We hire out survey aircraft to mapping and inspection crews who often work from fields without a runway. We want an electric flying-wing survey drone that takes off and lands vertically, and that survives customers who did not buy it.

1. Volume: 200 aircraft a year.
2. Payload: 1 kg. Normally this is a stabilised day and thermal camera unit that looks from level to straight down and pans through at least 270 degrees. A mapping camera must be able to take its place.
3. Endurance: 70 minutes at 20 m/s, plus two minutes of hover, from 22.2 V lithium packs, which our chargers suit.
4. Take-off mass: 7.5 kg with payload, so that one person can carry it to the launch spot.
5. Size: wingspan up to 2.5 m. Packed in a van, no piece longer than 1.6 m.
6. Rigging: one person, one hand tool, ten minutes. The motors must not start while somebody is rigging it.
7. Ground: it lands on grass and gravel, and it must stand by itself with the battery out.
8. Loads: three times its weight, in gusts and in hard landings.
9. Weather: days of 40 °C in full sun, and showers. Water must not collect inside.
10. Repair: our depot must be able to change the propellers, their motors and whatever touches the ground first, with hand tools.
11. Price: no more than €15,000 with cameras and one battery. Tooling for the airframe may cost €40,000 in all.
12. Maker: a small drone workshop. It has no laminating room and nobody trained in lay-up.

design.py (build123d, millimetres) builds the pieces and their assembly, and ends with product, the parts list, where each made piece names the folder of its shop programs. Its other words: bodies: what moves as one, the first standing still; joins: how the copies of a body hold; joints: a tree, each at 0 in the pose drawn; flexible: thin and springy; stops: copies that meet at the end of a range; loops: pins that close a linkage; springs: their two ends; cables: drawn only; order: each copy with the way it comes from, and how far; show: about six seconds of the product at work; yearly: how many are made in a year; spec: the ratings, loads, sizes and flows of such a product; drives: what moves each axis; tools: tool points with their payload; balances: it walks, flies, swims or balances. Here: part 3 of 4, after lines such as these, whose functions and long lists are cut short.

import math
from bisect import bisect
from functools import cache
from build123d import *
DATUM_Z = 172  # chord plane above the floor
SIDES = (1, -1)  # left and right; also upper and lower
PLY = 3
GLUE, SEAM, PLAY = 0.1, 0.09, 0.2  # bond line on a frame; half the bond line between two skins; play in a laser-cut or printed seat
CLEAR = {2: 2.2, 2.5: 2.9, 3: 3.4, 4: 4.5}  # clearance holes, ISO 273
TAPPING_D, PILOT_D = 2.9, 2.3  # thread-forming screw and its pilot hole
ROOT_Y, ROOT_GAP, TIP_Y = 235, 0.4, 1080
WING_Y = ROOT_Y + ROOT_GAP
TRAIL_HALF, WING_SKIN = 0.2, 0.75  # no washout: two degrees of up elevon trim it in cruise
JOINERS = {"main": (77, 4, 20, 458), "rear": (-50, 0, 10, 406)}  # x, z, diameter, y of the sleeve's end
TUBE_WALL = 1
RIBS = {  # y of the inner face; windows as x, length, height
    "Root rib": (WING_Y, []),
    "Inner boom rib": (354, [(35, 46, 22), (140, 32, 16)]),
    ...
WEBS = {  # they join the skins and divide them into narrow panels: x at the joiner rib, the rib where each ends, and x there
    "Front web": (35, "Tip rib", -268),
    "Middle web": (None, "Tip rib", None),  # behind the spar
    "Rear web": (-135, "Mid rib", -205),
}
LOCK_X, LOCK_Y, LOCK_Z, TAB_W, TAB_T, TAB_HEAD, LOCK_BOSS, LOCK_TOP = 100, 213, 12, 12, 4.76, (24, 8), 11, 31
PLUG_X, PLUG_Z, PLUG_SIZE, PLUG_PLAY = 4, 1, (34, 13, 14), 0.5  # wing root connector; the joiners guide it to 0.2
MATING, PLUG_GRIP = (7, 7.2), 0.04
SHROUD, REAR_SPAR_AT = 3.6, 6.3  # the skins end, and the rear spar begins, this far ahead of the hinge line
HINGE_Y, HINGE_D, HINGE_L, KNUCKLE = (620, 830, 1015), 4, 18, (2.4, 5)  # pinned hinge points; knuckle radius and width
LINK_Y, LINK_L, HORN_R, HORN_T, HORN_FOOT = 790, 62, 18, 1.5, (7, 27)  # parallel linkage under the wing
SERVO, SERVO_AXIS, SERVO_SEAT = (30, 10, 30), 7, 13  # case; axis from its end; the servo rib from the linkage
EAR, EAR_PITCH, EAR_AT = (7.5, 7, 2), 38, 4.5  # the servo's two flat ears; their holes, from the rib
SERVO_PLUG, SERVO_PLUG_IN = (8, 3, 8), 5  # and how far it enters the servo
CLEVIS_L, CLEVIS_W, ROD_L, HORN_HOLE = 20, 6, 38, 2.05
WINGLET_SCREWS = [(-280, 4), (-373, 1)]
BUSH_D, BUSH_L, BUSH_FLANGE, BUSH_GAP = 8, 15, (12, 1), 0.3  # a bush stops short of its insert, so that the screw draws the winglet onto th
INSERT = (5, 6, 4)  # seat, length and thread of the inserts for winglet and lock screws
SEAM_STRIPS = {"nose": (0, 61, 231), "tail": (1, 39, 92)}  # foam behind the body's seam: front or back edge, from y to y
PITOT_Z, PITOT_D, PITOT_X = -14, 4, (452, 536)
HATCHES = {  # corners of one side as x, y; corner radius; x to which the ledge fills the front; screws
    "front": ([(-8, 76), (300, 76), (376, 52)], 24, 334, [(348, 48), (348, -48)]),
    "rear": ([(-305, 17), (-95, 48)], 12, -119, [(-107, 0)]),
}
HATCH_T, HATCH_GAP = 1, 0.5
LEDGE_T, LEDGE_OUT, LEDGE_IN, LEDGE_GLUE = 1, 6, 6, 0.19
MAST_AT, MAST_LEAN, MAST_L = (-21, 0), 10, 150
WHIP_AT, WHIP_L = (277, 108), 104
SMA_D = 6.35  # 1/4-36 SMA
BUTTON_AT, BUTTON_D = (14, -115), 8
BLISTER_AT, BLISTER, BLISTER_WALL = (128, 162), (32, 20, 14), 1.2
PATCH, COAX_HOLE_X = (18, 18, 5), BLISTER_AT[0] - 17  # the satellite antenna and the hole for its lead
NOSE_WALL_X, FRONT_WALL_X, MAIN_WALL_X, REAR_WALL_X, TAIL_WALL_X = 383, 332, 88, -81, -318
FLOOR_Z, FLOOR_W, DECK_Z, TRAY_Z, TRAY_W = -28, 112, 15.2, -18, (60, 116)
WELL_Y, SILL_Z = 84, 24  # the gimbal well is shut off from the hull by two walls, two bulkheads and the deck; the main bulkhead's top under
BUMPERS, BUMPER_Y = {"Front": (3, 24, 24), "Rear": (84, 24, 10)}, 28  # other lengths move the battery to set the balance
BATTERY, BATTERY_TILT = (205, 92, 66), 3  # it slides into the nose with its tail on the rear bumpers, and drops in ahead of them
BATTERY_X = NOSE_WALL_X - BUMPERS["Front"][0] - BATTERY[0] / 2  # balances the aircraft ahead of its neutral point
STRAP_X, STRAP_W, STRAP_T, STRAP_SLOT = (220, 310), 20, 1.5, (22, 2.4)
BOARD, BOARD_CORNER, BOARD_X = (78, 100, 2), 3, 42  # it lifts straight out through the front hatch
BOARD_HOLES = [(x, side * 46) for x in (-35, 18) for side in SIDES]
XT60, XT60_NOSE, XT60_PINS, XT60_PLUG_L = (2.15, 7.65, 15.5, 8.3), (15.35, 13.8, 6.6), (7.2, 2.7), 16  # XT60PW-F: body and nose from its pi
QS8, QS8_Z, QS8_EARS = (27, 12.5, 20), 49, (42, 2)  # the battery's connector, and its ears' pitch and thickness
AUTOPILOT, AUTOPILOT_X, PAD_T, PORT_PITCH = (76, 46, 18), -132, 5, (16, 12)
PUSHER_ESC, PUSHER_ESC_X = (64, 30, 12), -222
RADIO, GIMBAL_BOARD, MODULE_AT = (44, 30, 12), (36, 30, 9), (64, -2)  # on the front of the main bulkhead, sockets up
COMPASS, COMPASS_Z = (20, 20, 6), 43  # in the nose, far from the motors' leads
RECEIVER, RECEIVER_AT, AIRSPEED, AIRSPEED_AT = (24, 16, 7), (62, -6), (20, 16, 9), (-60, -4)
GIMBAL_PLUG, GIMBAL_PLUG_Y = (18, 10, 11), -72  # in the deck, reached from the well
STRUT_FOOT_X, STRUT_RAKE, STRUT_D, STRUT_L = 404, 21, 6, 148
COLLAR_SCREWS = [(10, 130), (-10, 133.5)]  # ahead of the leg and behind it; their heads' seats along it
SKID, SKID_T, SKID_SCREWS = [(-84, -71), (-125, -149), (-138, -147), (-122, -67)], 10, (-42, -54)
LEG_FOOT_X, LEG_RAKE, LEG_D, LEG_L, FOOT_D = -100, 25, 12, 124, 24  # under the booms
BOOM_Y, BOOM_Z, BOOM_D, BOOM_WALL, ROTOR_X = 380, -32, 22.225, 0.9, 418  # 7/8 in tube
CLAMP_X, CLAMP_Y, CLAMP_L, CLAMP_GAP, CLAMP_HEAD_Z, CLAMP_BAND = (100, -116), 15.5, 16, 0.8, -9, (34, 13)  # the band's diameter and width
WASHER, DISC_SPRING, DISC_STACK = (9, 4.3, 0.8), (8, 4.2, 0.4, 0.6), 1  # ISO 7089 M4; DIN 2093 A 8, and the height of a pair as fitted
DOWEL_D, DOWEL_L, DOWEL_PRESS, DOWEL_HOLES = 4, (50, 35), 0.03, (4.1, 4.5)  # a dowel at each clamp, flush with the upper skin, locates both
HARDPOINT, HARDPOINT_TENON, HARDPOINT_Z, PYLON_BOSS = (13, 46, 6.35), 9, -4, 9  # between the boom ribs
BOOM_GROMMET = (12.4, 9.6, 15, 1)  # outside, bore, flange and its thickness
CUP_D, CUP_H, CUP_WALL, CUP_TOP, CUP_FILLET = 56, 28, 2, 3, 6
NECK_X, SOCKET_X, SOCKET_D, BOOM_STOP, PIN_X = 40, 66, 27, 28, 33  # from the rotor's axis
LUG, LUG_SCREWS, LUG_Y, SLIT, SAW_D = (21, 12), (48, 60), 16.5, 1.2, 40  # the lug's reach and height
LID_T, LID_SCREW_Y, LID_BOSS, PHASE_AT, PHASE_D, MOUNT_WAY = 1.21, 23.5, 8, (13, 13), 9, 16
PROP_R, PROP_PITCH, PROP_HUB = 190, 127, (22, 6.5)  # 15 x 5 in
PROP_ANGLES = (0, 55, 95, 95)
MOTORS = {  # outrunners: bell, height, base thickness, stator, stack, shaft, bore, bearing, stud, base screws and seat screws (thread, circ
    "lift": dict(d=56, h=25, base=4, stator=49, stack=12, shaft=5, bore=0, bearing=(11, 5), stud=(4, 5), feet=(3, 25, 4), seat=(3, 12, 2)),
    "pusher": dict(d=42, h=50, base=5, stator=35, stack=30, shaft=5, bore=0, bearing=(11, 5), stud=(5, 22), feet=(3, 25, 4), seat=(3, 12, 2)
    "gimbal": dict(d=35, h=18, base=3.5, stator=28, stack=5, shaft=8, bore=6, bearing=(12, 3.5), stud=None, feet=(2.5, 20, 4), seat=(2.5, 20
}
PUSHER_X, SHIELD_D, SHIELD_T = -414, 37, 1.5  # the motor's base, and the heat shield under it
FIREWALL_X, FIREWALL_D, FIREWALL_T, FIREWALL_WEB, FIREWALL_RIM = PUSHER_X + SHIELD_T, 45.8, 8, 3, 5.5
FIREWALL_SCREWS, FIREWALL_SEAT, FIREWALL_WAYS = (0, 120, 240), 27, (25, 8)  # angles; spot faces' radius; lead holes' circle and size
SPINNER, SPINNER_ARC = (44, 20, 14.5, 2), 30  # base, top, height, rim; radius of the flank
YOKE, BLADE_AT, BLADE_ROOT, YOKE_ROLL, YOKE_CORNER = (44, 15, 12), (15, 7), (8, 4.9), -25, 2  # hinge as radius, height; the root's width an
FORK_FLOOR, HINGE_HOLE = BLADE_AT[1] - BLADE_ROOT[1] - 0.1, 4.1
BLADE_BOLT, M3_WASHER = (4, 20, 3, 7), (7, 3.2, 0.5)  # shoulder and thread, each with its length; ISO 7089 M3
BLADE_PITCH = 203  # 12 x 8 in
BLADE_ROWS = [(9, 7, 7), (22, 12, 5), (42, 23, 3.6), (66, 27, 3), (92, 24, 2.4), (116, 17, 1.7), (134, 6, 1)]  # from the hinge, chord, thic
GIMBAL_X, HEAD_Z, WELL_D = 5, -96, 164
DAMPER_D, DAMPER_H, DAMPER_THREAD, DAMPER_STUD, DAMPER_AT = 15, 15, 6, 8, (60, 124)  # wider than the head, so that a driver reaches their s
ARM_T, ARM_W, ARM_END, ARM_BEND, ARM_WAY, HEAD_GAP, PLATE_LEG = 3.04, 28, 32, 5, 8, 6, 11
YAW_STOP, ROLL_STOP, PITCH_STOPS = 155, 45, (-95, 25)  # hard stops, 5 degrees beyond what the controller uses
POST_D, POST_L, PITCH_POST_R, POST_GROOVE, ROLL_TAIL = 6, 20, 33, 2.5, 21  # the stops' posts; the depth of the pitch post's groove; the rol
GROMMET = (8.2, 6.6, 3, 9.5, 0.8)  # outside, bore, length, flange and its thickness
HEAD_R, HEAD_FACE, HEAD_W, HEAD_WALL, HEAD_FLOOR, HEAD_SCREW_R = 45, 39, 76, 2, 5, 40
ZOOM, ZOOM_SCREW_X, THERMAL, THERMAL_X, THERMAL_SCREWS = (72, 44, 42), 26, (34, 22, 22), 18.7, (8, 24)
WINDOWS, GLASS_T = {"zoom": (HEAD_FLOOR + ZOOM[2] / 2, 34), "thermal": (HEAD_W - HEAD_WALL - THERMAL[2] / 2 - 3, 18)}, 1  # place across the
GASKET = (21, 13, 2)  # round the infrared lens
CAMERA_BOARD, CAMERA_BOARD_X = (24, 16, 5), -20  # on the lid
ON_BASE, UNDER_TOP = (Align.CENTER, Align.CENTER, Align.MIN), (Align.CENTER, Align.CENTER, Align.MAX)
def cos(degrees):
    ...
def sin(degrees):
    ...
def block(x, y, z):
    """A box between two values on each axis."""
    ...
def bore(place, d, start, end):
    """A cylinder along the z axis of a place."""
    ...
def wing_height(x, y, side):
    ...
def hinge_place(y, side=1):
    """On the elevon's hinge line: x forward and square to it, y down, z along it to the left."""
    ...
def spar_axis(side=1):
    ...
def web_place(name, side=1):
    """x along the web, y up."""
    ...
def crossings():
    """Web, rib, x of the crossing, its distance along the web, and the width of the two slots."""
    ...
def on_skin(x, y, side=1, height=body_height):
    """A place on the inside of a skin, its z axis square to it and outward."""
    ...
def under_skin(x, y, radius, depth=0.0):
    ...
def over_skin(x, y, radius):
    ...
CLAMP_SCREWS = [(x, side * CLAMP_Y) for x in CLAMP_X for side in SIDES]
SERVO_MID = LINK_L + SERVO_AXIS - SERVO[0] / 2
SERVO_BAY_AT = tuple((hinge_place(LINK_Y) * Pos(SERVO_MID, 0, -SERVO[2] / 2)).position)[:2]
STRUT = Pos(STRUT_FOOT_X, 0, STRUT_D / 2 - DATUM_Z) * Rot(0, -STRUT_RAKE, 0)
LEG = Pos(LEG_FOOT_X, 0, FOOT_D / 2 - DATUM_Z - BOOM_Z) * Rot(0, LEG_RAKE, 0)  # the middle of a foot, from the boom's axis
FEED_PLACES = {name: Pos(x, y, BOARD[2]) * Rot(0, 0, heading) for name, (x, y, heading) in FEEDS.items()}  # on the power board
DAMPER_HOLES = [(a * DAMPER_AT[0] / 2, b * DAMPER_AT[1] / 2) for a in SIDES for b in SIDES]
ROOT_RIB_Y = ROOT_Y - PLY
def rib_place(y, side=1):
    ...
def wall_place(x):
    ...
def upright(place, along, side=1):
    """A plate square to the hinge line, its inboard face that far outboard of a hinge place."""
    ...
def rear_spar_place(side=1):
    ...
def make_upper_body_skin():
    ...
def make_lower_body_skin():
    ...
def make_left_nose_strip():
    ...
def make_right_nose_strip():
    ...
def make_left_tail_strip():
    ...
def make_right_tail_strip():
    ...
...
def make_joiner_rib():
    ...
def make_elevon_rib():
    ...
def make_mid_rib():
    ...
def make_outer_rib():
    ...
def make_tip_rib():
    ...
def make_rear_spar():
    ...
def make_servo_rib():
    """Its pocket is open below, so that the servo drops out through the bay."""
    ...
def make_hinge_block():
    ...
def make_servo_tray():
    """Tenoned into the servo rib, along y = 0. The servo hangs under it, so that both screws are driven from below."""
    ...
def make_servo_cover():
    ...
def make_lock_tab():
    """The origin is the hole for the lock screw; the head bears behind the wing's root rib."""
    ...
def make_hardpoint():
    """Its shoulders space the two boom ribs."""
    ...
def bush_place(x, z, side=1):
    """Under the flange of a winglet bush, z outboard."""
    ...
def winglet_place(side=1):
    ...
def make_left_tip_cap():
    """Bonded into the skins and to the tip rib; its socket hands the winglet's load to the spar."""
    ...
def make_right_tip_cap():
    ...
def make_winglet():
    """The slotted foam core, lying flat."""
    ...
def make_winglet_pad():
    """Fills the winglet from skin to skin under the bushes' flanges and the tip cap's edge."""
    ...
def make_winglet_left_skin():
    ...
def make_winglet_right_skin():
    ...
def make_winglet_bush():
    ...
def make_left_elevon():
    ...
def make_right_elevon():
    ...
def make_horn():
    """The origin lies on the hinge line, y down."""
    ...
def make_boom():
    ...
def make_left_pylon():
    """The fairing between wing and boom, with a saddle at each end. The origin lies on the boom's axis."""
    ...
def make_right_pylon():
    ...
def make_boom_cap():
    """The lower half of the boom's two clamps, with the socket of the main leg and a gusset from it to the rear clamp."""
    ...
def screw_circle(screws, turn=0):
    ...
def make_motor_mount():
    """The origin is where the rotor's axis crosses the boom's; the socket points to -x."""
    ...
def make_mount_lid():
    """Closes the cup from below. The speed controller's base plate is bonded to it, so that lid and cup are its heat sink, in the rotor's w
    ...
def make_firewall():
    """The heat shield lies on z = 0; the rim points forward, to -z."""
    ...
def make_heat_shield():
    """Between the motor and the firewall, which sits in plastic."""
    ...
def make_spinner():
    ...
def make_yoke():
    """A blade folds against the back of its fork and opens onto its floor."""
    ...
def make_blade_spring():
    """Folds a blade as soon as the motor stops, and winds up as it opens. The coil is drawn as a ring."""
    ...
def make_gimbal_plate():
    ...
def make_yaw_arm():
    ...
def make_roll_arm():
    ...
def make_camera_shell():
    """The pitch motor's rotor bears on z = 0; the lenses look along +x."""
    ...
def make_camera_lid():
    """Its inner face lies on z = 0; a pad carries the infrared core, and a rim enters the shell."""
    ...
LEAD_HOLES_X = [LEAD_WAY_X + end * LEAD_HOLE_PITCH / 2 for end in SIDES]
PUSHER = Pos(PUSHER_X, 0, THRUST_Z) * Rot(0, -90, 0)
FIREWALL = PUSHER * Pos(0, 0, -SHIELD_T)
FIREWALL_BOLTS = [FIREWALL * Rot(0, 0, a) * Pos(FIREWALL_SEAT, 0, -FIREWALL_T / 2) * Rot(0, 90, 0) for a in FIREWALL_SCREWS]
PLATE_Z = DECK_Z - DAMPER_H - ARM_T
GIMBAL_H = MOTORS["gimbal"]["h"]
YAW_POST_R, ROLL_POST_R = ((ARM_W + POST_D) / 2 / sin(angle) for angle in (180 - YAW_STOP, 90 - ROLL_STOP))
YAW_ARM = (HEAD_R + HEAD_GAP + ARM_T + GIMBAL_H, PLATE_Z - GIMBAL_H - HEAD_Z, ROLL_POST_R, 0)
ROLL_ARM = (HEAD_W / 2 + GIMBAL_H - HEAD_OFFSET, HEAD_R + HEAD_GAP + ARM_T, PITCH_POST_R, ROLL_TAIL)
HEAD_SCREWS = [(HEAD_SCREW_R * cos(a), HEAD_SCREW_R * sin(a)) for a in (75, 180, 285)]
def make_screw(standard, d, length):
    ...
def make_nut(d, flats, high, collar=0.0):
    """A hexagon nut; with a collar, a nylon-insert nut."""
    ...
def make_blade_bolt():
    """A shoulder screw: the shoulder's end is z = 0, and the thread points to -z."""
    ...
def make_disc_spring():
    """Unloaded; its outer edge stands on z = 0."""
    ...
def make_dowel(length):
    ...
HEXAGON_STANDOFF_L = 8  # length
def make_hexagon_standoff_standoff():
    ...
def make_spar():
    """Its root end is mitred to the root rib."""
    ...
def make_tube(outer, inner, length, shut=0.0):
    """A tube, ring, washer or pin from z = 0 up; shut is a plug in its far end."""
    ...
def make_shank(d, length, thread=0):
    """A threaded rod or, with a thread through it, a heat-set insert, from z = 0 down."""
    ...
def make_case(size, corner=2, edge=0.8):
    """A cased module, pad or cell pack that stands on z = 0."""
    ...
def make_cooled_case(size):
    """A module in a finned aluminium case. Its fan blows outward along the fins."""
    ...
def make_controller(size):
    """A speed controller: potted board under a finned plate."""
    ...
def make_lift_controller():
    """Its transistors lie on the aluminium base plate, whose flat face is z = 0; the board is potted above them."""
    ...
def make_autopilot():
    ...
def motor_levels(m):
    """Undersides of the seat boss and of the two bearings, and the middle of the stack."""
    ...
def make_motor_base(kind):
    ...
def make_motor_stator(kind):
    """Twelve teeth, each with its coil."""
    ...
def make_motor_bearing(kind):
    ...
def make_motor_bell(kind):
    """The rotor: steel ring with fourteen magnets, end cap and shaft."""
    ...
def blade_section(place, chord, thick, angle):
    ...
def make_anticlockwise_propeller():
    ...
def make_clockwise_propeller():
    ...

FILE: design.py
def make_pusher_blade():
    """Folded: the hinge is the y axis, and the blade opens toward +x."""
    wide, r = BLADE_ROOT
    sections = [blade_section(Pos(0.07 * (s - BLADE_ROWS[0][0]), 0, s), chord + 0.01, thick, 90 + math.degrees(math.atan(BLADE_PITCH / (math.tau * (s + BLADE_AT[0]))))) for s, chord, thick in BLADE_ROWS]
    with BuildPart() as blade:
        with BuildSketch(Plane.XZ):
            with BuildLine():
                ThreePointArc((-r, 0), (0, -r), (r, 0))
                Polyline((r, 0), (r, BLADE_ROWS[0][0] + 1), (-r, BLADE_ROWS[0][0] + 1), (-r, 0))
            make_face()
        extrude(amount=wide / 2, both=True)
        chamfer([e for face in blade.faces().filter_by(Plane.XZ) for e in face.edges() if e.center().Z < BLADE_ROWS[0][0]], 1.2)
        add(Solid.make_loft(sections))
        add(bore(Rot(90, 0, 0), HINGE_HOLE, -wide, wide), mode=Mode.SUBTRACT)
    return blade.part


def make_servo_case():
    """The output lies on the z axis, and z = 0 on the servo rib."""
    long, wide, high = SERVO
    middle, top = SERVO_AXIS - long / 2, SERVO_SEAT - 4
    with BuildPart() as case:
        add(make_case(SERVO, 1, 0).moved(Pos(middle, 0, top - high)))
        with BuildSketch(Plane.XZ), Locations((middle, EAR_AT)):
            RectangleRounded(long + 2 * EAR[0], EAR[1], 2)
            with GridLocations(EAR_PITCH, 0, 2, 1):
                Circle(CLEAR[2] / 2, mode=Mode.SUBTRACT)
        extrude(amount=EAR[2] / 2, both=True)
        add(bore(Pos(), 5.06, top - 6, top), mode=Mode.SUBTRACT)
        add(make_case((SERVO_PLUG[0] - PLUG_GRIP, SERVO_PLUG[1] - PLUG_GRIP, SERVO_PLUG_IN), 0.5, 0).moved(Pos(middle, 0, top - high)), mode=Mode.SUBTRACT)  # socket
    return case.part


def make_servo_output():
    with BuildPart() as output:
        with BuildSketch(Plane.XY.offset(SERVO_SEAT)):
            Circle(4.2)
            with Locations((0, HORN_R / 2)):
                SlotCenterToCenter(HORN_R, 5.6, rotation=90)
            with Locations((0, HORN_R)):
                Circle(1.03, mode=Mode.SUBTRACT)
        extrude(amount=HORN_T / 2, both=True)
        add(bore(Pos(), 5, SERVO_SEAT - 9.95, SERVO_SEAT + 2))
    return output.part


def make_clevis():
    with BuildPart() as clevis:
        with BuildSketch():
            with Locations((4, 0)):
                SlotCenterToCenter(8, 4.6)
        extrude(amount=CLEVIS_W / 2, both=True)
        add(block((-3, 7), (-3, 3), (-HORN_T / 2 - 0.1, HORN_T / 2 + 0.1)), mode=Mode.SUBTRACT)
        add(bore(Rot(0, 90, 0), 4.4, 8, CLEVIS_L))
        add([bore(Rot(0, 90, 0), 2, CLEVIS_L - 10, CLEVIS_L), bore(Pos(), 2, -CLEVIS_W, 0), bore(Pos(), 2.05, 0, CLEVIS_W)], mode=Mode.SUBTRACT)
    return clevis.part

def make_hinge_fork():
    r, wide = KNUCKLE
    with BuildPart() as fork:
        Cylinder(r, wide)
        add(block((0, r + 2), (-1.5, 1.5), (-wide / 2, wide / 2)))
        add(block((-r, r + 0.2), (-r, r), (-1.1, 1.1)), mode=Mode.SUBTRACT)
        add([bore(Pos(), 1.5, -2, 2), bore(Rot(0, 90, 0), HINGE_D, r + 0.2, HINGE_L)])
    return fork.part


def make_hinge_eye():
    r, _ = KNUCKLE
    with BuildPart() as eye:
        Cylinder(r, 2.1)
        add([block((-r - 2, 0), (-1.5, 1.5), (-1.05, 1.05)), bore(Rot(0, -90, 0), HINGE_D, r + 0.3, HINGE_L)])
        Hole(0.78)
    return eye.part


def make_connector(size, male, flange=0.0, play=-PLUG_GRIP / 2):
    """Half of a keyed connector, with a lead-in; its mating face is z = 0, and a flange bears behind the rib or deck."""
    long, wide, deep = size
    less = 3 + (2 * play if male else 0)
    with BuildPart() as half:
        Box(long, wide, deep, align=ON_BASE)
        if flange:
            add(block((-long / 2 - flange, long / 2 + flange), (-wide / 2 - flange, wide / 2 + flange), (PLY, PLY + 1.5)))
        with BuildSketch() as nose:
            Rectangle(long - less, wide - less)
            chamfer(nose.vertices().group_by(Axis.X)[-1], 2)
        extrude(amount=-MATING[0] if male else MATING[1], mode=Mode.ADD if male else Mode.SUBTRACT)
        face = half.faces().sort_by(Axis.Z)[0]
        chamfer(face.edges() if male else face.inner_wires()[0].edges(), 0.8)
    return half.part


def make_root_plug():
    """Its sprung contacts reach the floor of the socket; its shell stays clear."""
    with BuildPart() as plug:
        add(make_connector(PLUG_SIZE, True, 2, PLUG_PLAY))
        with Locations(*[(end * PLUG_SIZE[0] / 4, 0) for end in SIDES]):
            Cylinder(2.5, MATING[1] + ROOT_GAP, align=UNDER_TOP)
    return plug.part


def make_battery_socket():
    with BuildPart() as socket:
        add(make_connector(QS8, False))
        with BuildSketch():
            SlotOverall(QS8_EARS[0] + QS8[1], QS8[1])
            Rectangle(*QS8[:2], mode=Mode.SUBTRACT)
            with GridLocations(QS8_EARS[0], 0, 2, 1):
                Circle(CLEAR[4] / 2, mode=Mode.SUBTRACT)
        extrude(amount=QS8_EARS[1])
    return socket.part


def feed_nose(less=0.0, beyond=0.0):
    """The keyed nose of an XT60 socket."""
    (_, start, _, high), (end, wide, thick) = XT60, XT60_NOSE
    with BuildPart() as nose:
        with BuildSketch(Plane.YZ.offset(start)) as section:
            with Locations((0, high / 2)):
                Rectangle(wide - less, thick - less)
            chamfer(section.vertices().group_by(Axis.X)[0], 1.8)
        extrude(amount=end - start + beyond)
    return nose.part


def make_feed_socket():
    """It lies on the board, z = 0, with its pins on the y axis and its nose along x."""
    (start, end, wide, high), (pitch, hole) = XT60, XT60_PINS
    with BuildPart() as socket:
        add([block((start, end), (-wide / 2, wide / 2), (0, high)), feed_nose()])
        for side in SIDES:
            add([bore(Pos(0, side * pitch / 2), hole - 0.1, -BOARD[2] - 1, 1), block((-1.5, start), (side * pitch / 2 - 1.7, side * pitch / 2 + 1.7), (0, high - 2.5))])
    return socket.part


def make_feed_plug():
    _, start, wide, high = XT60
    with BuildPart() as plug:
        add(block((start, start + XT60_PLUG_L), (-wide / 2, wide / 2), (0.15, high - 0.15)))
        add(feed_nose(PLUG_GRIP, PLAY), mode=Mode.SUBTRACT)
    return plug.part


def make_strap():
    wide, high = BATTERY[1], BATTERY[2] + PLY
    with BuildPart() as strap:
        with BuildSketch(Plane.YZ):
            RectangleRounded(wide + 2 * STRAP_T, high + 2 * STRAP_T, 2 * STRAP_T)
            RectangleRounded(wide, high, 0.4, mode=Mode.SUBTRACT)
        extrude(amount=STRAP_W / 2, both=True)
    return strap.part


def make_anchor_nut():
    with BuildPart() as nut:
        Cylinder(6, 0.8, align=UNDER_TOP)
        Cylinder(3.2, 5, align=UNDER_TOP)
        Hole(2)
    return nut.part


def make_panel_part(d, high, flats, dome=0.0):
    """A socket or button that stands through a skin from inside; its flange's face is z = 0."""
    with BuildPart() as part:
        Cylinder(d / 2, high, align=ON_BASE)
        if dome:
            fillet(part.edges().group_by(Axis.Z)[-1], dome)
        with BuildSketch():
            RegularPolygon(flats / 2, 6, major_radius=False)
        extrude(amount=-2)
        Cylinder(d / 2 - 1, 8, align=UNDER_TOP)
    return part.part


def make_antenna(at, lean, length, d):
    """A rod on a knuckle and an SMA nut."""
    knuckle = Pos(0, 0, 12) * Location((0, 0, 0), over_skin(*at, 5).inverse().orientation) * Rot(0, -lean, 0)
    with BuildPart() as antenna:
        Cylinder(5, 10, align=ON_BASE)
        chamfer(antenna.edges().group_by(Axis.Z)[-1], 1)
        with Locations((0, 0, 12)):
            Sphere(4.6)
        with Locations(knuckle):
            Cone(d / 2, 0.38 * d, length, align=ON_BASE)
        Cylinder(SMA_D / 2, 6.5, align=ON_BASE, mode=Mode.SUBTRACT)
    return antenna.part


def make_pitot():
    with BuildPart() as pitot:
        Cylinder(PITOT_D / 2, PITOT_X[1] - PITOT_X[0], align=ON_BASE)
        chamfer(pitot.edges().group_by(Axis.Z)[-1], 1)
        Hole(0.6)
    return pitot.part


def make_nose_strut():
    with BuildPart() as strut:
        Cylinder(STRUT_D / 2, STRUT_L, align=ON_BASE)
        Sphere(STRUT_D / 2, rotation=(0, 90, 0))
    return strut.part


def make_foot():
    """A ball with a sleeve; the leg ends at its middle, the origin."""
    with BuildPart() as foot:
        Sphere(FOOT_D / 2)
        Cylinder(LEG_D / 2 + 1.5, 0.75 * FOOT_D, align=ON_BASE)
        Cylinder(0.48 * LEG_D, FOOT_D, align=ON_BASE, mode=Mode.SUBTRACT)
    return foot.part


def make_grommet():
    """Its flange lies on z = 0, its sleeve points to -z."""
    outside, inside, long, flange, thick = GROMMET
    with BuildPart() as grommet:
        Cylinder(flange / 2, thick, align=ON_BASE)
        Cylinder(outside / 2, long, align=UNDER_TOP)
        Hole(inside / 2)
    return grommet.part


def make_boom_grommet():
    """As it lies on the tube, whose axis is the x axis."""
    outside, inside, flange, thick = BOOM_GROMMET
    tube = lambda d: bore(Rot(0, 90, 0), d, -flange, flange)
    with BuildPart() as grommet:
        Cylinder(flange / 2, BOOM_D, align=ON_BASE)
        add(tube(BOOM_D), mode=Mode.SUBTRACT)
        Cylinder(outside / 2, BOOM_D, align=ON_BASE)
        add(tube(BOOM_D + 2 * thick), mode=Mode.INTERSECT)
        add(tube(BOOM_D - 2 * BOOM_WALL - thick), mode=Mode.SUBTRACT)
        Hole(inside / 2)
    return grommet.part


def make_damper():
    with BuildPart() as damper:
        Cylinder(DAMPER_D / 2, DAMPER_H, align=ON_BASE)
        with Locations((0, 0, DAMPER_H / 2)):
            Torus(DAMPER_D / 2 + 3, 5, mode=Mode.SUBTRACT)
        add(bore(Pos(), 4, DAMPER_H, DAMPER_H + DAMPER_STUD))
        add(bore(Pos(), 4, 0, DAMPER_THREAD), mode=Mode.SUBTRACT)
    return damper.part


def make_camera(size, body, lens, screws):
    """A camera block that stands on z = 0 and looks along +x."""
    long, wide, high = size
    with BuildPart() as camera:
        add([block((-long / 2, body - long / 2), (-wide / 2, wide / 2), (0, high)), block((-long / 2, long / 2 - 2), (-5, 5), (0, 5))])
        add(bore(Pos(0, 0, high / 2) * Rot(0, 90, 0), lens, 0, long / 2))
        add(bore(Pos(0, 0, high / 2) * Rot(0, 90, 0), lens - 5, long / 2 - 1.5, long / 2), mode=Mode.SUBTRACT)
        add([bore(Pos(x, 0), 2.5, 0, 4) for x in screws], mode=Mode.SUBTRACT)
    return camera.part


# ---------------------------------------------------------------- places in the aircraft

AIR = Pos(0, 0, DATUM_Z)
FLIP = Rot(180, 0, 0)
DECK_TOP = DECK_Z + PLY
BOARD_Z = DECK_TOP + HEXAGON_STANDOFF_L
MOUNTS = [AIR * Pos(end * ROTOR_X, side * BOOM_Y, BOOM_Z) * Rot(0, 0, 90 - 90 * end) for end in SIDES for side in SIDES]  # front left, front right, rear left, rear right
LIFTS = [mount * Pos(0, 0, CUP_H / 2) for mount in MOUNTS]
ROTORS = [lift * Rot(0, 0, angle) for lift, angle in zip(LIFTS, PROP_ANGLES)]
PROPS = [rotor * Pos(0, 0, MOTORS["lift"]["h"]) for rotor in ROTORS]
BOOMS = [AIR * Pos(0, side * BOOM_Y, BOOM_Z) for side in SIDES]
SHAFT = AIR * PUSHER * Rot(0, 0, YOKE_ROLL)
HUB = SHAFT * Pos(0, 0, MOTORS["pusher"]["h"] + SPINNER[2])
BLADES = [HUB * Rot(0, 0, a) * Pos(BLADE_AT[0], 0, BLADE_AT[1]) for a in (0, 180)]
YAW = AIR * Pos(GIMBAL_X, 0, PLATE_Z) * Rot(0, 180, 0)
ROLL = YAW * Pos(YAW_ARM[0], 0, GIMBAL_H + YAW_ARM[1]) * Rot(0, -90, 0) * Rot(0, 0, 90)
PITCH = ROLL * Pos(ROLL_ARM[0], 0, GIMBAL_H + ROLL_ARM[1]) * Rot(0, -90, 0)
HEAD = PITCH * Pos(0, 0, GIMBAL_H)
LID = HEAD * Pos(0, 0, HEAD_W - HEAD_WALL)
GIMBAL_MOTORS = [YAW, ROLL, PITCH]
PHASE_WAYS = [(FIREWALL_WAYS[0] / 2 * cos(a), FIREWALL_WAYS[0] / 2 * sin(a)) for a in (45, 135, 315)]
GROMMETS = [*(AIR * FIREWALL * Pos(x, y, -FIREWALL_WEB) * FLIP for x, y in PHASE_WAYS), YAW * Pos(0, 0, -ARM_T) * FLIP,
            YAW * Pos(0, 0, GIMBAL_H + ARM_T), ROLL * Pos(0, 0, -ARM_T) * FLIP, ROLL * Pos(0, 0, GIMBAL_H + ARM_T), PITCH * Pos(0, 0, -ARM_T) * FLIP]
POSTS = [YAW * Pos(-YAW_POST_R, 0), ROLL * Pos(0, ROLL_POST_R), PITCH * Pos(-PITCH_POST_R, 0)]
DAMPERS = [AIR * Pos(GIMBAL_X + x, y, DECK_Z - DAMPER_H) for x, y in DAMPER_HOLES]
GIMBAL_JACK = AIR * Pos(GIMBAL_X, GIMBAL_PLUG_Y, DECK_Z)
STANDOFFS = [AIR * Pos(BOARD_X + x, y, DECK_TOP) for x, y in BOARD_HOLES]
FEED_JACKS = [AIR * Pos(BOARD_X, 0, BOARD_Z) * place for place in FEED_PLACES.values()]
LINKS = [AIR * hinge_place(LINK_Y, side) for side in SIDES]
SERVOS = [link * Pos(LINK_L, 0, -side * SERVO_SEAT) * Rot(90 - 90 * side, 0, 0) for link, side in zip(LINKS, SIDES)]
SERVO_TRAYS = [servo * Pos(SERVO_MID - LINK_L, -side * EAR[2] / 2) * Rot(90 * side, 0, 90 - 90 * side) for servo, side in zip(SERVOS, SIDES)]
SERVO_JACKS = [servo * Pos(SERVO_MID - LINK_L, 0, SERVO_SEAT - 4 - SERVO[2] + SERVO_PLUG_IN - SERVO_PLUG[2]) for servo in SERVOS]
EARS = [tray * Pos(end * EAR_PITCH / 2, EAR_AT) for tray in SERVO_TRAYS for end in SIDES]
CLEVISES = [link * Pos(x, HORN_R) * Rot(0, 0, turn) for link in LINKS for x, turn in ((0, 0), (LINK_L, 180))]
HINGES = [AIR * hinge_place(y, side) for side in SIDES for y in HINGE_Y]
WINGLETS = [AIR * winglet_place(side) for side in SIDES]
BUSHES = [AIR * bush_place(x, z, side) for side in SIDES for x, z in WINGLET_SCREWS]
CLAMP_SEATS = [boom * Pos(x, y, CLAMP_HEAD_Z) * FLIP for boom in BOOMS for x, y in CLAMP_SCREWS]
BLADE_SEATS = [blade * Pos(0, -YOKE[1] / 2) * Rot(90, 0, 0) for blade in BLADES]  # on the yoke's flank, z outward
PATCHES = [AIR * over_skin(BLISTER_AT[0], side * BLISTER_AT[1], 10.5) for side in SIDES]
HATCH_SCREWS = [at for which in HATCHES for at in HATCHES[which][3]]
BATTERY_PLUG = AIR * wall_place(MAIN_WALL_X + PLY + QS8_EARS[1]) * Pos(0, QS8_Z)  # z forward
SOCKET_EARS = [BATTERY_PLUG * Pos(side * QS8_EARS[0] / 2, 0) for side in SIDES]
MODULES = [AIR * wall_place(MAIN_WALL_X + PLY) * Pos(side * MODULE_AT[0], MODULE_AT[1]) for side in SIDES]  # data link, gimbal controller


def outward(x, y, z, side):
    """A place at y on one side, its z axis toward that wing's tip."""
    return AIR * Pos(x, side * y, z) * Rot(-90 * side, 0, 0)


def cover_place(side):
    skin = Plane(on_skin(SERVO_BAY_AT[0], side * SERVO_BAY_AT[1], -1, wing_height))
    forward = Plane(hinge_place(LINK_Y, side)).x_dir
    return AIR * Plane(skin.offset(WING_SKIN + SEAM + (WING_SKIN if side > 0 else 0)).origin, forward - skin.z_dir * forward.dot(skin.z_dir), skin.z_dir * -side).location


def tongue_place(which):
    return AIR * on_skin(HATCHES[which][0][0][0] + LEDGE_IN - 1, 0) * Pos(0, 0, -GLUE)


def feet(motor, kind, through):
    return [motor * Pos(x, y, -through) * FLIP for x, y in screw_circle(MOTORS[kind]["feet"])]


def seats(motor, kind, through):
    return [motor * Pos(x, y, MOTORS[kind]["h"] + through) for x, y in screw_circle(MOTORS[kind]["seat"])]


def bearings(motors, kind):
    return [motor * Pos(0, 0, z) for motor in motors for z in motor_levels(MOTORS[kind])[1]]


def copies(piece, places):
    return [place * piece for place in places]


def ribs(piece, y):
    return copies(piece, [AIR * rib_place(y, side) for side in SIDES])


def webs(piece, name):
    return copies(piece, [AIR * web_place(name, side) for side in SIDES])


def dowels(k):
    """Their tops lie flush with the upper skin."""
    return copies(make_dowel(DOWEL_L[k]), [AIR * Pos(CLAMP_X[k], side * BOOM_Y, wing_height(CLAMP_X[k], BOOM_Y, 1) + WING_SKIN - DOWEL_L[k]) for side in SIDES])


def bumpers(which, end):
    """On the battery floor, from one end of the battery to the frame there."""
    x = BATTERY_X + end * (BATTERY[0] + BUMPERS[which][0]) / 2
    return copies(make_case(BUMPERS[which], 1, 0), [AIR * Pos(x, side * BUMPER_Y, FLOOR_Z + PLY) for side in SIDES])


def sleeve(which, length, shut=0.0):
    return make_tube(JOINERS[which][2] + 2 * TUBE_WALL, JOINERS[which][2] + PLAY, length, shut)


def body_sleeve(which):
    return outward(JOINERS[which][0], -ROOT_Y, JOINERS[which][1], 1) * sleeve(which, 2 * ROOT_Y)


def wing_sleeves(which):
    x, z, _, end = JOINERS[which]
    return copies(sleeve(which, end - WING_Y, 1.5), [outward(x, WING_Y, z, side) for side in SIDES])


def joiner(which):
    x, z, d, end = JOINERS[which]
    return outward(x, 2 - end, z, 1) * make_tube(d, d - 2 * TUBE_WALL, 2 * end - 4)


if __name__ == "__main__":
    mount = make_motor_mount()
    assembly = Compound(children=[
        AIR * make_lower_body_skin(),  # Lower body skin-1
        AIR * make_upper_body_skin(),  # Upper body skin-1
        AIR * make_nose_cone(),  # Nose cone-1
        AIR * make_tail_cone(),  # Tail cone-1
        AIR * make_front_hatch(),  # Front hatch-1
        AIR * make_rear_hatch(),  # Rear hatch-1
        AIR * make_front_ledge(),  # Front ledge-1
        AIR * make_rear_ledge(),  # Rear ledge-1
        *copies(make_hatch_tongue(), [tongue_place(which) for which in HATCHES]),  # Hatch tongue
        *copies(make_anchor_nut(), [*(AIR * under_skin(*at, 6, LEDGE_GLUE + LEDGE_T) for at in HATCH_SCREWS), *(place * Pos(0, 0, DAMPER_H + PLY) * FLIP for place in DAMPERS), *(ear * Pos(0, 0, -QS8_EARS[1] - PLY) for ear in SOCKET_EARS)]),  # Anchor nut
        *copies(make_tube(11, 4.2, 1), [AIR * on_skin(*at) * Pos(0, 0, HATCH_T - 0.2) for at in HATCH_SCREWS]),  # Sealing washer
        *copies(make_screw("ISO7380", 4, 8), [AIR * on_skin(*at) * Pos(0, 0, HATCH_T + 0.8) for at in HATCH_SCREWS]),  # Hatch screw
        AIR * make_left_nose_strip(),  # Left nose strip-1
        AIR * make_right_nose_strip(),  # Right nose strip-1
        AIR * make_left_tail_strip(),  # Left tail strip-1
        AIR * make_right_tail_strip(),  # Right tail strip-1
        AIR * wall_place(NOSE_WALL_X) * make_nose_former(),  # Nose former-1
        AIR * wall_place(FRONT_WALL_X) * make_front_bulkhead(),  # Front bulkhead-1
        AIR * wall_place(MAIN_WALL_X) * make_main_bulkhead(),  # Main bulkhead-1
        AIR * wall_place(REAR_WALL_X) * make_rear_bulkhead(),  # Rear bulkhead-1
        AIR * wall_place(TAIL_WALL_X) * make_tail_former(),  # Tail former-1
        AIR * Pos(0, 0, FLOOR_Z) * make_battery_floor(),  # Battery floor-1
        AIR * Pos(0, 0, DECK_Z) * make_deck(),  # Deck-1
        *ribs(make_well_wall(), WELL_Y),  # Well wall
        AIR * Pos(0, 0, TRAY_Z) * make_avionics_tray(),  # Avionics tray-1
        *ribs(make_body_rib(), ROOT_RIB_Y),  # Body rib
        body_sleeve("main"),  # Main body sleeve-1
        body_sleeve("rear"),  # Rear body sleeve-1
        joiner("main"),  # Main joiner-1
        joiner("rear"),  # Rear joiner-1
        *copies(make_lock_block(), [AIR * Pos(LOCK_X, side * LOCK_Y) for side in SIDES]),  # Lock block
        *copies(make_shank(*INSERT), [AIR * Pos(LOCK_X, side * LOCK_Y, LOCK_TOP) for side in SIDES]),  # Lock insert
        *copies(make_screw("ISO7380", 4, 22), [AIR * Pos(LOCK_X, side * LOCK_Y, LOCK_TOP) for side in SIDES]),  # Lock screw
        *copies(make_connector(PLUG_SIZE, False, 2), [outward(PLUG_X, ROOT_Y, PLUG_Z, side) * FLIP for side in SIDES]),  # Root socket
        AIR * make_left_blister(),  # Left blister-1
        AIR * make_right_blister(),  # Right blister-1
        *copies(make_case(PATCH, 2, 0.5), PATCHES),  # Satellite antenna
        *copies(make_panel_part(SMA_D, 7, 10), [AIR * under_skin(*at, 6) for at in (MAST_AT, WHIP_AT)]),  # Antenna socket
        AIR * over_skin(*MAST_AT, 5) * make_antenna(MAST_AT, MAST_LEAN, MAST_L, 8.5),  # Link antenna-1
        AIR * over_skin(*WHIP_AT, 5) * make_antenna(WHIP_AT, 0, WHIP_L, 6),  # Receiver antenna-1
        AIR * under_skin(*BUTTON_AT, 7) * make_panel_part(BUTTON_D, 6, 12, 3),  # Arming button-1
        AIR * Pos(PITOT_X[0], 0, PITOT_Z) * Rot(0, 90, 0) * make_pitot(),  # Pitot tube-1
        AIR * make_strut_socket(),  # Strut socket-1
        AIR * STRUT * make_nose_strut(),  # Nose strut-1
        AIR * make_strut_collar(),  # Strut collar-1
        AIR * make_tail_skid(),  # Tail skid-1
        *copies(make_screw("TAPPING", TAPPING_D, 13), [*(AIR * Pos(REAR_WALL_X + PLY, 0, z) * Rot(0, 90, 0) for z in SKID_SCREWS), *(AIR * STRUT * Pos(x, 0, z) * FLIP for x, z in COLLAR_SCREWS)]),  # Leg screw
        AIR * Pos(BATTERY_X, 0, FLOOR_Z + PLY) * make_case(BATTERY, 5, 2),  # Battery-1
        *copies(make_strap(), [AIR * Pos(x, 0, FLOOR_Z + (BATTERY[2] + PLY) / 2) for x in STRAP_X]),  # Battery strap
        *bumpers("Front", 1),  # Front bumper
        *bumpers("Rear", -1),  # Rear bumper
        BATTERY_PLUG * FLIP * make_battery_socket(),  # Battery socket-1
        *copies(make_screw("ISO7380", 4, 10), SOCKET_EARS),  # Socket screw
        BATTERY_PLUG * make_connector(QS8, True),  # Battery plug-1
        AIR * Pos(BOARD_X, 0, BOARD_Z) * make_power_board(),  # Power board-1
        *copies(make_feed_socket(), FEED_JACKS),  # Feed socket
        *copies(make_feed_plug(), FEED_JACKS),  # Feed plug
        *copies(make_hexagon_standoff_standoff(), STANDOFFS),  # Standoff
        *copies(make_screw("ISO7380", 3, 6), [place * Pos(0, 0, -PLY) * FLIP for place in STANDOFFS]),  # Standoff screw
        *copies(make_screw("ISO7380", 3, 5), [place * Pos(0, 0, HEXAGON_STANDOFF_L + BOARD[2]) for place in STANDOFFS]),  # Board screw
        AIR * Pos(AUTOPILOT_X, 0, TRAY_Z + PLY + PAD_T) * make_autopilot(),  # Autopilot-1
        *copies(make_case((14, 14, PAD_T), 1, 0), [AIR * Pos(AUTOPILOT_X + a * 28, b * 14, TRAY_Z + PLY) for a in SIDES for b in SIDES]),  # Gel pad
        AIR * Pos(PUSHER_ESC_X, 0, TRAY_Z + PLY) * make_controller(PUSHER_ESC),  # Pusher controller-1
        MODULES[0] * make_cooled_case(RADIO),  # Data link-1
        MODULES[1] * make_cooled_case(GIMBAL_BOARD),  # Gimbal controller-1
        GIMBAL_JACK * make_connector(GIMBAL_PLUG, False, 2),  # Gimbal socket-1
        GIMBAL_JACK * FLIP * make_connector(GIMBAL_PLUG, True),  # Gimbal plug-1
        AIR * wall_place(NOSE_WALL_X + PLY) * Pos(0, COMPASS_Z) * make_case(COMPASS),  # Compass-1
        AIR * wall_place(FRONT_WALL_X + PLY) * Pos(RECEIVER_AT) * make_case(RECEIVER),  # Override receiver-1
        AIR * wall_place(FRONT_WALL_X + PLY) * Pos(AIRSPEED_AT) * make_case(AIRSPEED),  # Airspeed sensor-1
        AIR * make_left_upper_skin(),  # Left upper skin-1
        AIR * make_left_lower_skin(),  # Left lower skin-1
        AIR * make_right_upper_skin(),  # Right upper skin-1
        AIR * make_right_lower_skin(),  # Right lower skin-1
        AIR * make_left_nose_core(),  # Left nose core-1
        AIR * make_right_nose_core(),  # Right nose core-1
        *ribs(make_root_rib(), RIBS["Root rib"][0]),  # Root rib
        *ribs(make_inner_boom_rib(), RIBS["Inner boom rib"][0]),  # Inner boom rib
        *ribs(make_outer_boom_rib(), RIBS["Outer boom rib"][0]),  # Outer boom rib
        *ribs(make_joiner_rib(), RIBS["Joiner rib"][0]),  # Joiner rib
        *ribs(make_elevon_rib(), RIBS["Elevon rib"][0]),  # Elevon rib
        *ribs(make_mid_rib(), RIBS["Mid rib"][0]),  # Mid rib
        *ribs(make_outer_rib(), RIBS["Outer rib"][0]),  # Outer rib
        *ribs(make_tip_rib(), RIBS["Tip rib"][0]),  # Tip rib
        *webs(make_front_web(), "Front web"),  # Front web
        *webs(make_middle_web(), "Middle web"),  # Middle web
        *webs(make_rear_web(), "Rear web"),  # Rear web
        *copies(make_spar(), [AIR * spar_axis(side) for side in SIDES]),  # Spar
        *copies(make_rear_spar(), [AIR * rear_spar_place(side) for side in SIDES]),  # Rear spar
        *wing_sleeves("main"),  # Main wing sleeve
        *wing_sleeves("rear"),  # Rear wing sleeve
        *copies(make_lock_tab(), [AIR * Pos(LOCK_X, side * LOCK_Y, LOCK_Z) * Rot(0, 0, 90 - 90 * side) for side in SIDES]),  # Lock tab
        *copies(make_root_plug(), [outward(PLUG_X, WING_Y, PLUG_Z, side) for side in SIDES]),  # Root plug
        *copies(make_hardpoint(), [AIR * Pos(x, side * BOOM_Y, HARDPOINT_Z) for side in SIDES for x in CLAMP_X]),  # Hardpoint
        *dowels(0),  # Front dowel
        *dowels(1),  # Rear dowel
        AIR * make_left_tip_cap(),  # Left tip cap-1
        AIR * make_right_tip_cap(),  # Right tip cap-1
        *copies(make_shank(*INSERT), [place * Pos(0, 0, -BUSH_L) for place in BUSHES]),  # Tip insert
        *copies(make_winglet(), WINGLETS),  # Winglet
        *copies(make_winglet_pad(), WINGLETS),  # Winglet pad
        *copies(make_winglet_left_skin(), WINGLETS),  # Winglet left skin
        *copies(make_winglet_right_skin(), WINGLETS),  # Winglet right skin
        *copies(make_winglet_bush(), BUSHES),  # Winglet bush
        *copies(make_screw("ISO7380", 4, 22), [place * Pos(0, 0, BUSH_FLANGE[1]) for place in BUSHES]),  # Winglet screw
        AIR * make_left_elevon(),  # Left elevon-1
        AIR * make_right_elevon(),  # Right elevon-1
        *copies(make_hinge_block(), [place * Pos(REAR_SPAR_AT + PLY, 0) * Rot(0, 90, 0) for place in HINGES]),  # Hinge block
        *copies(make_hinge_fork(), HINGES),  # Hinge fork
        *copies(make_hinge_eye(), HINGES),  # Hinge eye
        *copies(make_horn(), [link * Pos(0, 0, -HORN_T / 2) for link in LINKS]),  # Horn
        *copies(make_servo_rib(), [upright(link, -SERVO_SEAT - PLY, side) for link, side in zip(LINKS, SIDES)]),  # Servo rib
        *copies(make_servo_tray(), SERVO_TRAYS),  # Servo tray
        *copies(make_servo_case(), SERVOS),  # Servo case
        *copies(make_servo_output(), [servo * Rot(0, 0, 90 - 90 * side) for servo, side in zip(SERVOS, SIDES)]),  # Servo output
        *copies(make_case(SERVO_PLUG, 0.5, 0.3), SERVO_JACKS),  # Servo plug
        *copies(make_screw("ISO4762", 2, 6), [ear * Pos(0, 0, -EAR[2]) * FLIP for ear in EARS]),  # Servo screw
        *copies(make_servo_cover(), [cover_place(side) for side in SIDES]),  # Servo cover
        *copies(make_clevis(), CLEVISES),  # Clevis
        *copies(make_screw("ISO4762", 2, CLEVIS_W), [place * Pos(0, 0, CLEVIS_W / 2) for place in CLEVISES]),  # Clevis screw
        *copies(make_nut(2, 4, 1.6), [place * Pos(CLEVIS_L, 0) * Rot(0, 90, 0) for place in CLEVISES]),  # Clevis nut
        *copies(make_shank(2, ROD_L), [link * Pos((LINK_L + ROD_L) / 2, HORN_R) * Rot(0, 90, 0) for link in LINKS]),  # Pushrod
        BOOMS[0] * make_left_pylon(),  # Left pylon-1
        BOOMS[1] * make_right_pylon(),  # Right pylon-1
        *copies(make_boom(), BOOMS),  # Boom

        *copies(make_boom_grommet(), [boom * Pos(x, 0) for boom in BOOMS for x in LEAD_HOLES_X]),  # Boom grommet
        *copies(make_boom_cap(), BOOMS),  # Boom cap
        *copies(make_tube(*WASHER), CLAMP_SEATS),  # Boom washer
        *copies(make_disc_spring(), [place * Pos(0, 0, WASHER[2] + DISC_STACK / 2) * Rot(turn, 0, 0) * Pos(0, 0, DISC_STACK / 2 - DISC_SPRING[3]) for place in CLAMP_SEATS for turn in (180, 0)]),  # Disc spring
        *copies(make_screw("ISO4762", 4, 45), [place * Pos(0, 0, WASHER[2] + DISC_STACK) for place in CLAMP_SEATS]),  # Boom screw
        *copies(make_tube(LEG_D, LEG_D - 2 * TUBE_WALL, LEG_L), [boom * LEG for boom in BOOMS]),  # Main leg
        *copies(make_foot(), [boom * LEG for boom in BOOMS]),  # Foot
        *copies(mount, MOUNTS[:2]),  # Front motor mount
        *copies(mount, MOUNTS[2:]),  # Rear motor mount
        *copies(make_screw("ISO4762", 3, 12), [place * Pos(-x, LUG_Y, LUG[1] / 2) for place in MOUNTS for x in LUG_SCREWS]),  # Collar screw
        *copies(make_screw("ISO7380", 3, 5), [place * Pos(-PIN_X, 0) for place in LIFTS]),  # Locating screw
        *copies(make_mount_lid(), [place * Pos(0, 0, -CUP_H / 2 - LID_T) for place in MOUNTS]),  # Mount lid
        *copies(make_screw("ISO7380", 3, 6), [place * Pos(0, side * LID_SCREW_Y, -CUP_H / 2 - LID_T) * FLIP for place in MOUNTS for side in SIDES]),  # Lid screw
        *copies(make_lift_controller(), [place * Pos(0, 0, -CUP_H / 2) for place in MOUNTS]),  # Lift controller
        *copies(make_motor_base("lift"), LIFTS),  # Lift motor base
        *copies(make_motor_stator("lift"), LIFTS),  # Lift stator
        *copies(make_motor_bearing("lift"), bearings(LIFTS, "lift")),  # Lift bearing
        *copies(make_motor_bell("lift"), ROTORS),  # Lift rotor
        *copies(make_screw("ISO7380", 3, 6), [place for lift in LIFTS for place in feet(lift, "lift", CUP_TOP)]),  # Motor screw
        *copies(make_clockwise_propeller(), [PROPS[0], PROPS[3]]),  # Clockwise propeller
        *copies(make_anticlockwise_propeller(), PROPS[1:3]),  # Anticlockwise propeller
        *copies(make_screw("ISO7380", 3, 10), [place for rotor in ROTORS for place in seats(rotor, "lift", PROP_HUB[1])]),  # Propeller screw
        AIR * FIREWALL * make_firewall(),  # Firewall-1
        AIR * FIREWALL * make_heat_shield(),  # Heat shield-1
        *copies(make_screw("ISO7380", 3, 8), feet(AIR * PUSHER, "pusher", SHIELD_T + FIREWALL_WEB)),  # Pusher screw
        *copies(make_screw("ISO7380", 3, 8), [AIR * place for place in FIREWALL_BOLTS]),  # Firewall screw
        AIR * PUSHER * make_motor_base("pusher"),  # Pusher motor base-1
        AIR * PUSHER * make_motor_stator("pusher"),  # Pusher stator-1
        *copies(make_motor_bearing("pusher"), bearings([AIR * PUSHER], "pusher")),  # Pusher bearing
        SHAFT * make_motor_bell("pusher"),  # Pusher rotor-1
        HUB * Pos(0, 0, -SPINNER[2]) * make_spinner(),  # Spinner-1
        HUB * make_yoke(),  # Yoke-1
        *copies(make_screw("ISO4762", 3, 30), seats(SHAFT, "pusher", SPINNER[2] + YOKE[2])),  # Yoke screw
        *copies(make_pusher_blade(), BLADES),  # Pusher blade
        *copies(make_blade_spring(), BLADES),  # Blade spring
        *copies(make_blade_bolt(), [place * FLIP for place in BLADE_SEATS]),  # Blade bolt
        *copies(make_tube(*M3_WASHER), BLADE_SEATS),  # Blade washer
        *copies(make_nut(3, 5.5, 2.4, 1.6), [place * Pos(0, 0, M3_WASHER[2]) for place in BLADE_SEATS]),  # Blade nut
        *copies(make_damper(), DAMPERS),  # Damper
        *copies(make_screw("ISO7380", 4, 8), [place * Pos(0, 0, -ARM_T) * FLIP for place in DAMPERS]),  # Damper screw
        AIR * Pos(GIMBAL_X, 0, PLATE_Z) * make_gimbal_plate(),  # Gimbal plate-1
        *copies(make_motor_base("gimbal"), GIMBAL_MOTORS),  # Gimbal motor base
        *copies(make_motor_stator("gimbal"), GIMBAL_MOTORS),  # Gimbal stator
        *copies(make_motor_bearing("gimbal"), bearings(GIMBAL_MOTORS, "gimbal")),  # Gimbal bearing
        *copies(make_motor_bell("gimbal"), GIMBAL_MOTORS),  # Gimbal rotor
        *copies(make_screw("ISO7380", 2.5, 6), [place for motor in GIMBAL_MOTORS for place in feet(motor, "gimbal", ARM_T)]),  # Stator screw
        *copies(make_screw("ISO7380", 2.5, 6), [place for motor in GIMBAL_MOTORS for place in seats(motor, "gimbal", ARM_T)]),  # Rotor screw
        YAW * Pos(0, 0, GIMBAL_H) * make_yaw_arm(),  # Yaw arm-1
        ROLL * Pos(0, 0, GIMBAL_H) * make_roll_arm(),  # Roll arm-1
        *copies(make_tube(POST_D, 3, POST_L), POSTS),  # Stop post
        *copies(make_screw("ISO7380", 3, 8), [place * Pos(0, 0, -ARM_T) * FLIP for place in POSTS]),  # Post screw
        HEAD * make_camera_shell(),  # Camera shell-1
        LID * make_camera_lid(),  # Camera lid-1
        *copies(make_screw("TAPPING", TAPPING_D, 9.5), [LID * Pos(x, y, HEAD_WALL) for x, y in HEAD_SCREWS]),  # Shell screw
        HEAD * Pos(0, 0, HEAD_FLOOR) * make_camera(ZOOM, 48, 38, [side * ZOOM_SCREW_X for side in SIDES]),  # Zoom camera-1
        LID * Pos(THERMAL_X, 0, -3) * FLIP * make_camera(THERMAL, 20, 18, [x - THERMAL_X for x in THERMAL_SCREWS]),  # Infrared camera-1
        LID * Pos(CAMERA_BOARD_X, 0) * FLIP * make_case(CAMERA_BOARD, 1, 0.5),  # Camera converter-1
        *copies(make_screw("ISO7380", 2.5, 8), [*(HEAD * Pos(side * ZOOM_SCREW_X, 0) * FLIP for side in SIDES), *(LID * Pos(x, 0, HEAD_WALL) for x in THERMAL_SCREWS)]),  # Camera screw
        HEAD * Pos(HEAD_FACE - GLASS_T, 0, WINDOWS["zoom"][0]) * Rot(0, 90, 0) * make_tube(WINDOWS["zoom"][1], 0, GLASS_T),  # Zoom window-1
        HEAD * Pos(HEAD_FACE - HEAD_WALL, 0, WINDOWS["thermal"][0]) * Rot(0, -90, 0) * make_tube(*GASKET),  # Lens gasket-1
        *copies(make_grommet(), GROMMETS),  # Grommet
    ])


# ---------------------------------------------------------------- the product

WHITE, BLACK, CARBON = "#e3e6f0 paint", "black plastic", "#1c1c1e plastic"
RED, LOOM, PHASE, COAX = "red rubber", "black rubber", "blue rubber", "grey plastic"
ALUMINIUM, SHEET, HANDS = "aluminium 6061-T6", "aluminium 5052-H32", ("Left", "Right")
ROTOR_NAMES = ("front left rotor", "front right rotor", "rear left rotor", "rear right rotor")
PROP_NAMES = ("Clockwise propeller-1", "Anticlockwise propeller-1", "Anticlockwise propeller-2", "Clockwise propeller-2")
MOUNT_NAMES = ("Front motor mount-1", "Front motor mount-2", "Rear motor mount-1", "Rear motor mount-2")
WALLS = ("Front bulkhead-1", "Main bulkhead-1", "Rear bulkhead-1", "Tail former-1")
LEDGES = ("Front ledge-1", "Rear ledge-1")
STRIPS = [f"{hand} {which} strip-1" for hand in HANDS for which in SEAM_STRIPS]
INNER_RIBS, OUTER_RIBS = list(RIBS)[:4], list(RIBS)[4:]
GIMBAL_STOPS = {"yaw": ((-YAW_STOP, YAW_STOP), "Yaw arm-1"), "roll": ((-ROLL_STOP, ROLL_STOP), "Roll arm-1"), "pitch": (PITCH_STOPS, "Camera shell-1")}
BLADE_NAMES = ("upper blade", "lower blade")
UP, DOWN, FORE, AFT = [0, 0, 1], [0, 0, -1], [1, 0, 0], [-1, 0, 0]


def point(place, *at):
    return [round(v, 3) for v in (place * Pos(*(at or (0, 0, 0)))).position]


def way(place, *along):
    return [round(v, 5) for v in (place * Pos(*(along or (0, 0, 1)))).position - place.position]


def named(piece, *numbers):
    return [f"{piece}-{n}" for n in numbers]


def share(piece, k, each):
    """The copies of a piece that belong to the k-th unit, counted from 0."""
    return named(piece, *range(k * each + 1, (k + 1) * each + 1))


def made(names, material, finish):
    return {name: {"folder": name.lower().replace(" ", "_"), "material": material, "finish": finish} for name in names}


def bought(name, material, finish, grams, **more):
    return {"bought": name, "material": material, "finish": finish, "grams": round(grams, 2), **more}


def carbon(outer, inner, length, what="carbon-fibre tube"):
    return bought(f"{what} {outer:g} x {inner:g}, {length:.0f} long", "carbon-fibre epoxy", CARBON, math.pi / 4 * (outer ** 2 - inner ** 2) * length * 0.00155)


def thread(d, start, end, male=False):
    return {"male": male, "d": d, "pitch": {2: 0.4, 2.5: 0.45, 3: 0.5, 4: 0.7, SMA_D: 0.706}[d], "from": list(start), "to": list(end)}


def motor(kind, title, name, grams):
    m = MOTORS[kind]
    return {
        f"{title} motor base": bought(name, "aluminium 7075", "black anodised", 0.14 * grams, threads=[thread(m["feet"][0], (x, y, 0), (x, y, m["base"])) for x, y in screw_circle(m["feet"])]),
        f"{title} stator": bought(name, "copper on silicon steel", "copper", 0.46 * grams),
        f"{title} bearing": bought(name, "bearing steel", "steel", 0.015 * grams),
        f"{title} rotor": bought(name, "aluminium, steel and magnets", "#2a2a2e paint", 0.37 * grams, threads=[thread(m["seat"][0], (x, y, m["h"]), (x, y, m["h"] - 4)) for x, y in screw_circle(m["seat"])]),
    }


def motor_parts(title, k):
    return [f"{title} motor base-{k + 1}", f"{title} stator-{k + 1}", *share(f"{title} bearing", k, 2)]


def put(copies, towards=None, travel=0, **more):
    return {"put": [copies] if isinstance(copies, str) else list(copies), **({"from": towards, "travel": travel} if towards else {}), **more}


def group(name, *steps):
    return {"group": name, "steps": list(steps)}


def hinge(name, on, place, limits=None, axis=(0, 0, 1), **more):
    return {"name": name, "type": "hinge", "on": on, "moves": name, "at": point(place), "axis": way(place, *axis), **({"range": limits} if limits else {}), **more}


def wing_joins(k):
    n, hand = k + 1, HANDS[k]
    skins, fin_skins = [f"{hand} {which} skin-1" for which in ("upper", "lower")], [f"Winglet {which} skin-{n}" for which in ("left", "right")]
    pairs = [skins, *[(f"{rib}-{n}", f"{hand} nose core-1") for rib in RIBS], *[(f"{rib}-{n}", f"Spar-{n}") for rib in INNER_RIBS],
             *[(piece, skin) for piece in (*(f"{name}-{n}" for name in (*RIBS, *WEBS, "Rear spar", "Servo rib")), f"{hand} nose core-1", f"{hand} tip cap-1") for skin in skins],
             *[(f"{web}-{n}", f"{rib}-{n}") for web, rib, *_ in crossings()], (f"{hand} tip cap-1", f"Tip rib-{n}"), (f"Servo rib-{n}", f"Rear spar-{n}"), (f"Servo rib-{n}", f"Servo tray-{n}"),
             *[(f"{which.title()} wing sleeve-{n}", f"{rib}-{n}") for which in JOINERS for rib in RIBS if RIBS[rib][0] < JOINERS[which][3]],
             *[(bar, f"{rib} boom rib-{n}") for bar in share("Hardpoint", k, 2) for rib in ("Inner", "Outer")], (f"Lock tab-{n}", f"Root rib-{n}"), (f"Root plug-{n}", f"Root rib-{n}"),
             *[(piece, f"Rear spar-{n}") for piece in (*share("Hinge fork", k, 3), *share("Hinge block", k, 3))], *zip(share("Hinge fork", k, 3), share("Hinge block", k, 3)),
             *[(piece, f"{hand} elevon-1") for piece in (*share("Hinge eye", k, 3), f"Horn-{n}")],
             fin_skins, *[(f"{piece}-{n}", skin) for piece in ("Winglet", "Winglet pad") for skin in fin_skins],
             *[(bush, f"Winglet pad-{n}") for bush in share("Winglet bush", k, 2)], (f"Main leg-{n}", f"Boom cap-{n}")]
    return [*([a, b, "glue"] for a, b in pairs),  # sleeves, lock tab and root plug are bonded with the wing slid onto the body
            [f"Servo cover-{n}", skins[1], "glue"],  # double-sided tape, so that it peels off
            *([insert, f"{hand} tip cap-1", "press"] for insert in share("Tip insert", k, 2)), [f"Lock insert-{n}", f"Lock block-{n}", "press"],  # knurled, and melted in
            *([f"{which} dowel-{n}", bar, "press"] for which, bar in zip(("Front", "Rear"), share("Hardpoint", k, 2))),
            [f"Foot-{n}", f"Main leg-{n}", "press"], *([grommet, f"Boom-{n}", "press"] for grommet in share("Boom grommet", k, 2)),
            [f"Boom cap-{n}", f"Boom-{n}", "clamp"], *([MOUNT_NAMES[i], f"Boom-{n}", "clamp"] for i in (k, k + 2))]


def body_joins():
    upper, lower = "Upper body skin-1", "Lower body skin-1"
    pairs = [(upper, lower), *[(piece, skin) for piece in (*WALLS, "Nose former-1", *STRIPS, *named("Body rib", 1, 2), "Nose cone-1", "Tail cone-1") for skin in (upper, lower)],
             *[(shelf, WALLS[k + i]) for k, shelf in enumerate(("Battery floor-1", "Deck-1", "Avionics tray-1")) for i in (0, 1)], ("Main body sleeve-1", WALLS[1]),
             *[(piece, f"Body rib-{n}") for n in (1, 2) for piece in ("Main body sleeve-1", "Rear body sleeve-1", *WALLS[1:3], f"Lock block-{n}", f"Root socket-{n}")],
             *[(wall, piece) for wall in named("Well wall", 1, 2) for piece in (lower, "Deck-1", *WALLS[1:3])],
             *[(block, WALLS[1]) for block in named("Lock block", 1, 2)], ("Pitot tube-1", "Nose cone-1"), ("Nose strut-1", "Strut collar-1"), *[(piece, "Strut socket-1") for piece in ("Nose former-1", WALLS[0], "Battery floor-1")], ("Battery floor-1", "Nose former-1"),
             *[(piece, upper) for piece in (*LEDGES, "Left blister-1", "Right blister-1", "Arming button-1", *named("Satellite antenna", 1, 2), *named("Antenna socket", 1, 2))],
             *zip(share("Anchor nut", 0, 9), (*2 * LEDGES[:1], LEDGES[1], *4 * ["Deck-1"], *2 * WALLS[1:2])), *zip(named("Hatch tongue", 1, 2), ("Front hatch-1", "Rear hatch-1")),
             ("Gimbal socket-1", "Deck-1"), ("Zoom window-1", "Camera shell-1"), *[(f"Lift controller-{n}", f"Mount lid-{n}") for n in (1, 2, 3, 4)]]  # the controllers with thermal adhesive
    taped = [*[(bumper, seat) for which, seat in zip(BUMPERS, ("Nose former-1", "Battery floor-1")) for bumper in named(f"{which} bumper", 1, 2)], ("Lens gasket-1", "Camera shell-1"), ("Camera converter-1", "Camera lid-1"),
             *[(pad, other) for pad in share("Gel pad", 0, 4) for other in ("Avionics tray-1", "Autopilot-1")], ("Pusher controller-1", "Avionics tray-1"), ("Compass-1", "Nose former-1"),
             *[(piece, WALLS[1]) for piece in ("Data link-1", "Gimbal controller-1")], *[(piece, WALLS[0]) for piece in ("Override receiver-1", "Airspeed sensor-1")]]
    plugged = [("Battery plug-1", "Battery socket-1"), ("Gimbal plug-1", "Gimbal socket-1"), *zip(share("Feed plug", 0, 3), share("Feed socket", 0, 3)), *zip(named("Servo plug", 1, 2), named("Servo case", 1, 2))]
    return [*([a, b, "glue"] for a, b in pairs),
            *([a, b, "glue"] for a, b in taped),  # self-adhesive or on double-sided tape, so that they peel off
            *([a, b, "press"] for a, b in plugged),  # held by their sprung contacts
            *([socket, "Power board-1", "solder"] for socket in share("Feed socket", 0, 3)),
            *([f"Grommet-{k + 1}", wall, "press"] for k, wall in enumerate(3 * ["Firewall-1"] + ["Gimbal plate-1"] + 2 * ["Yaw arm-1"] + 2 * ["Roll arm-1"])),
            *([strap, "Battery-1", "tie"] for strap in named("Battery strap", 1, 2))]  # cinched round battery and floor, and closed by hook and loop
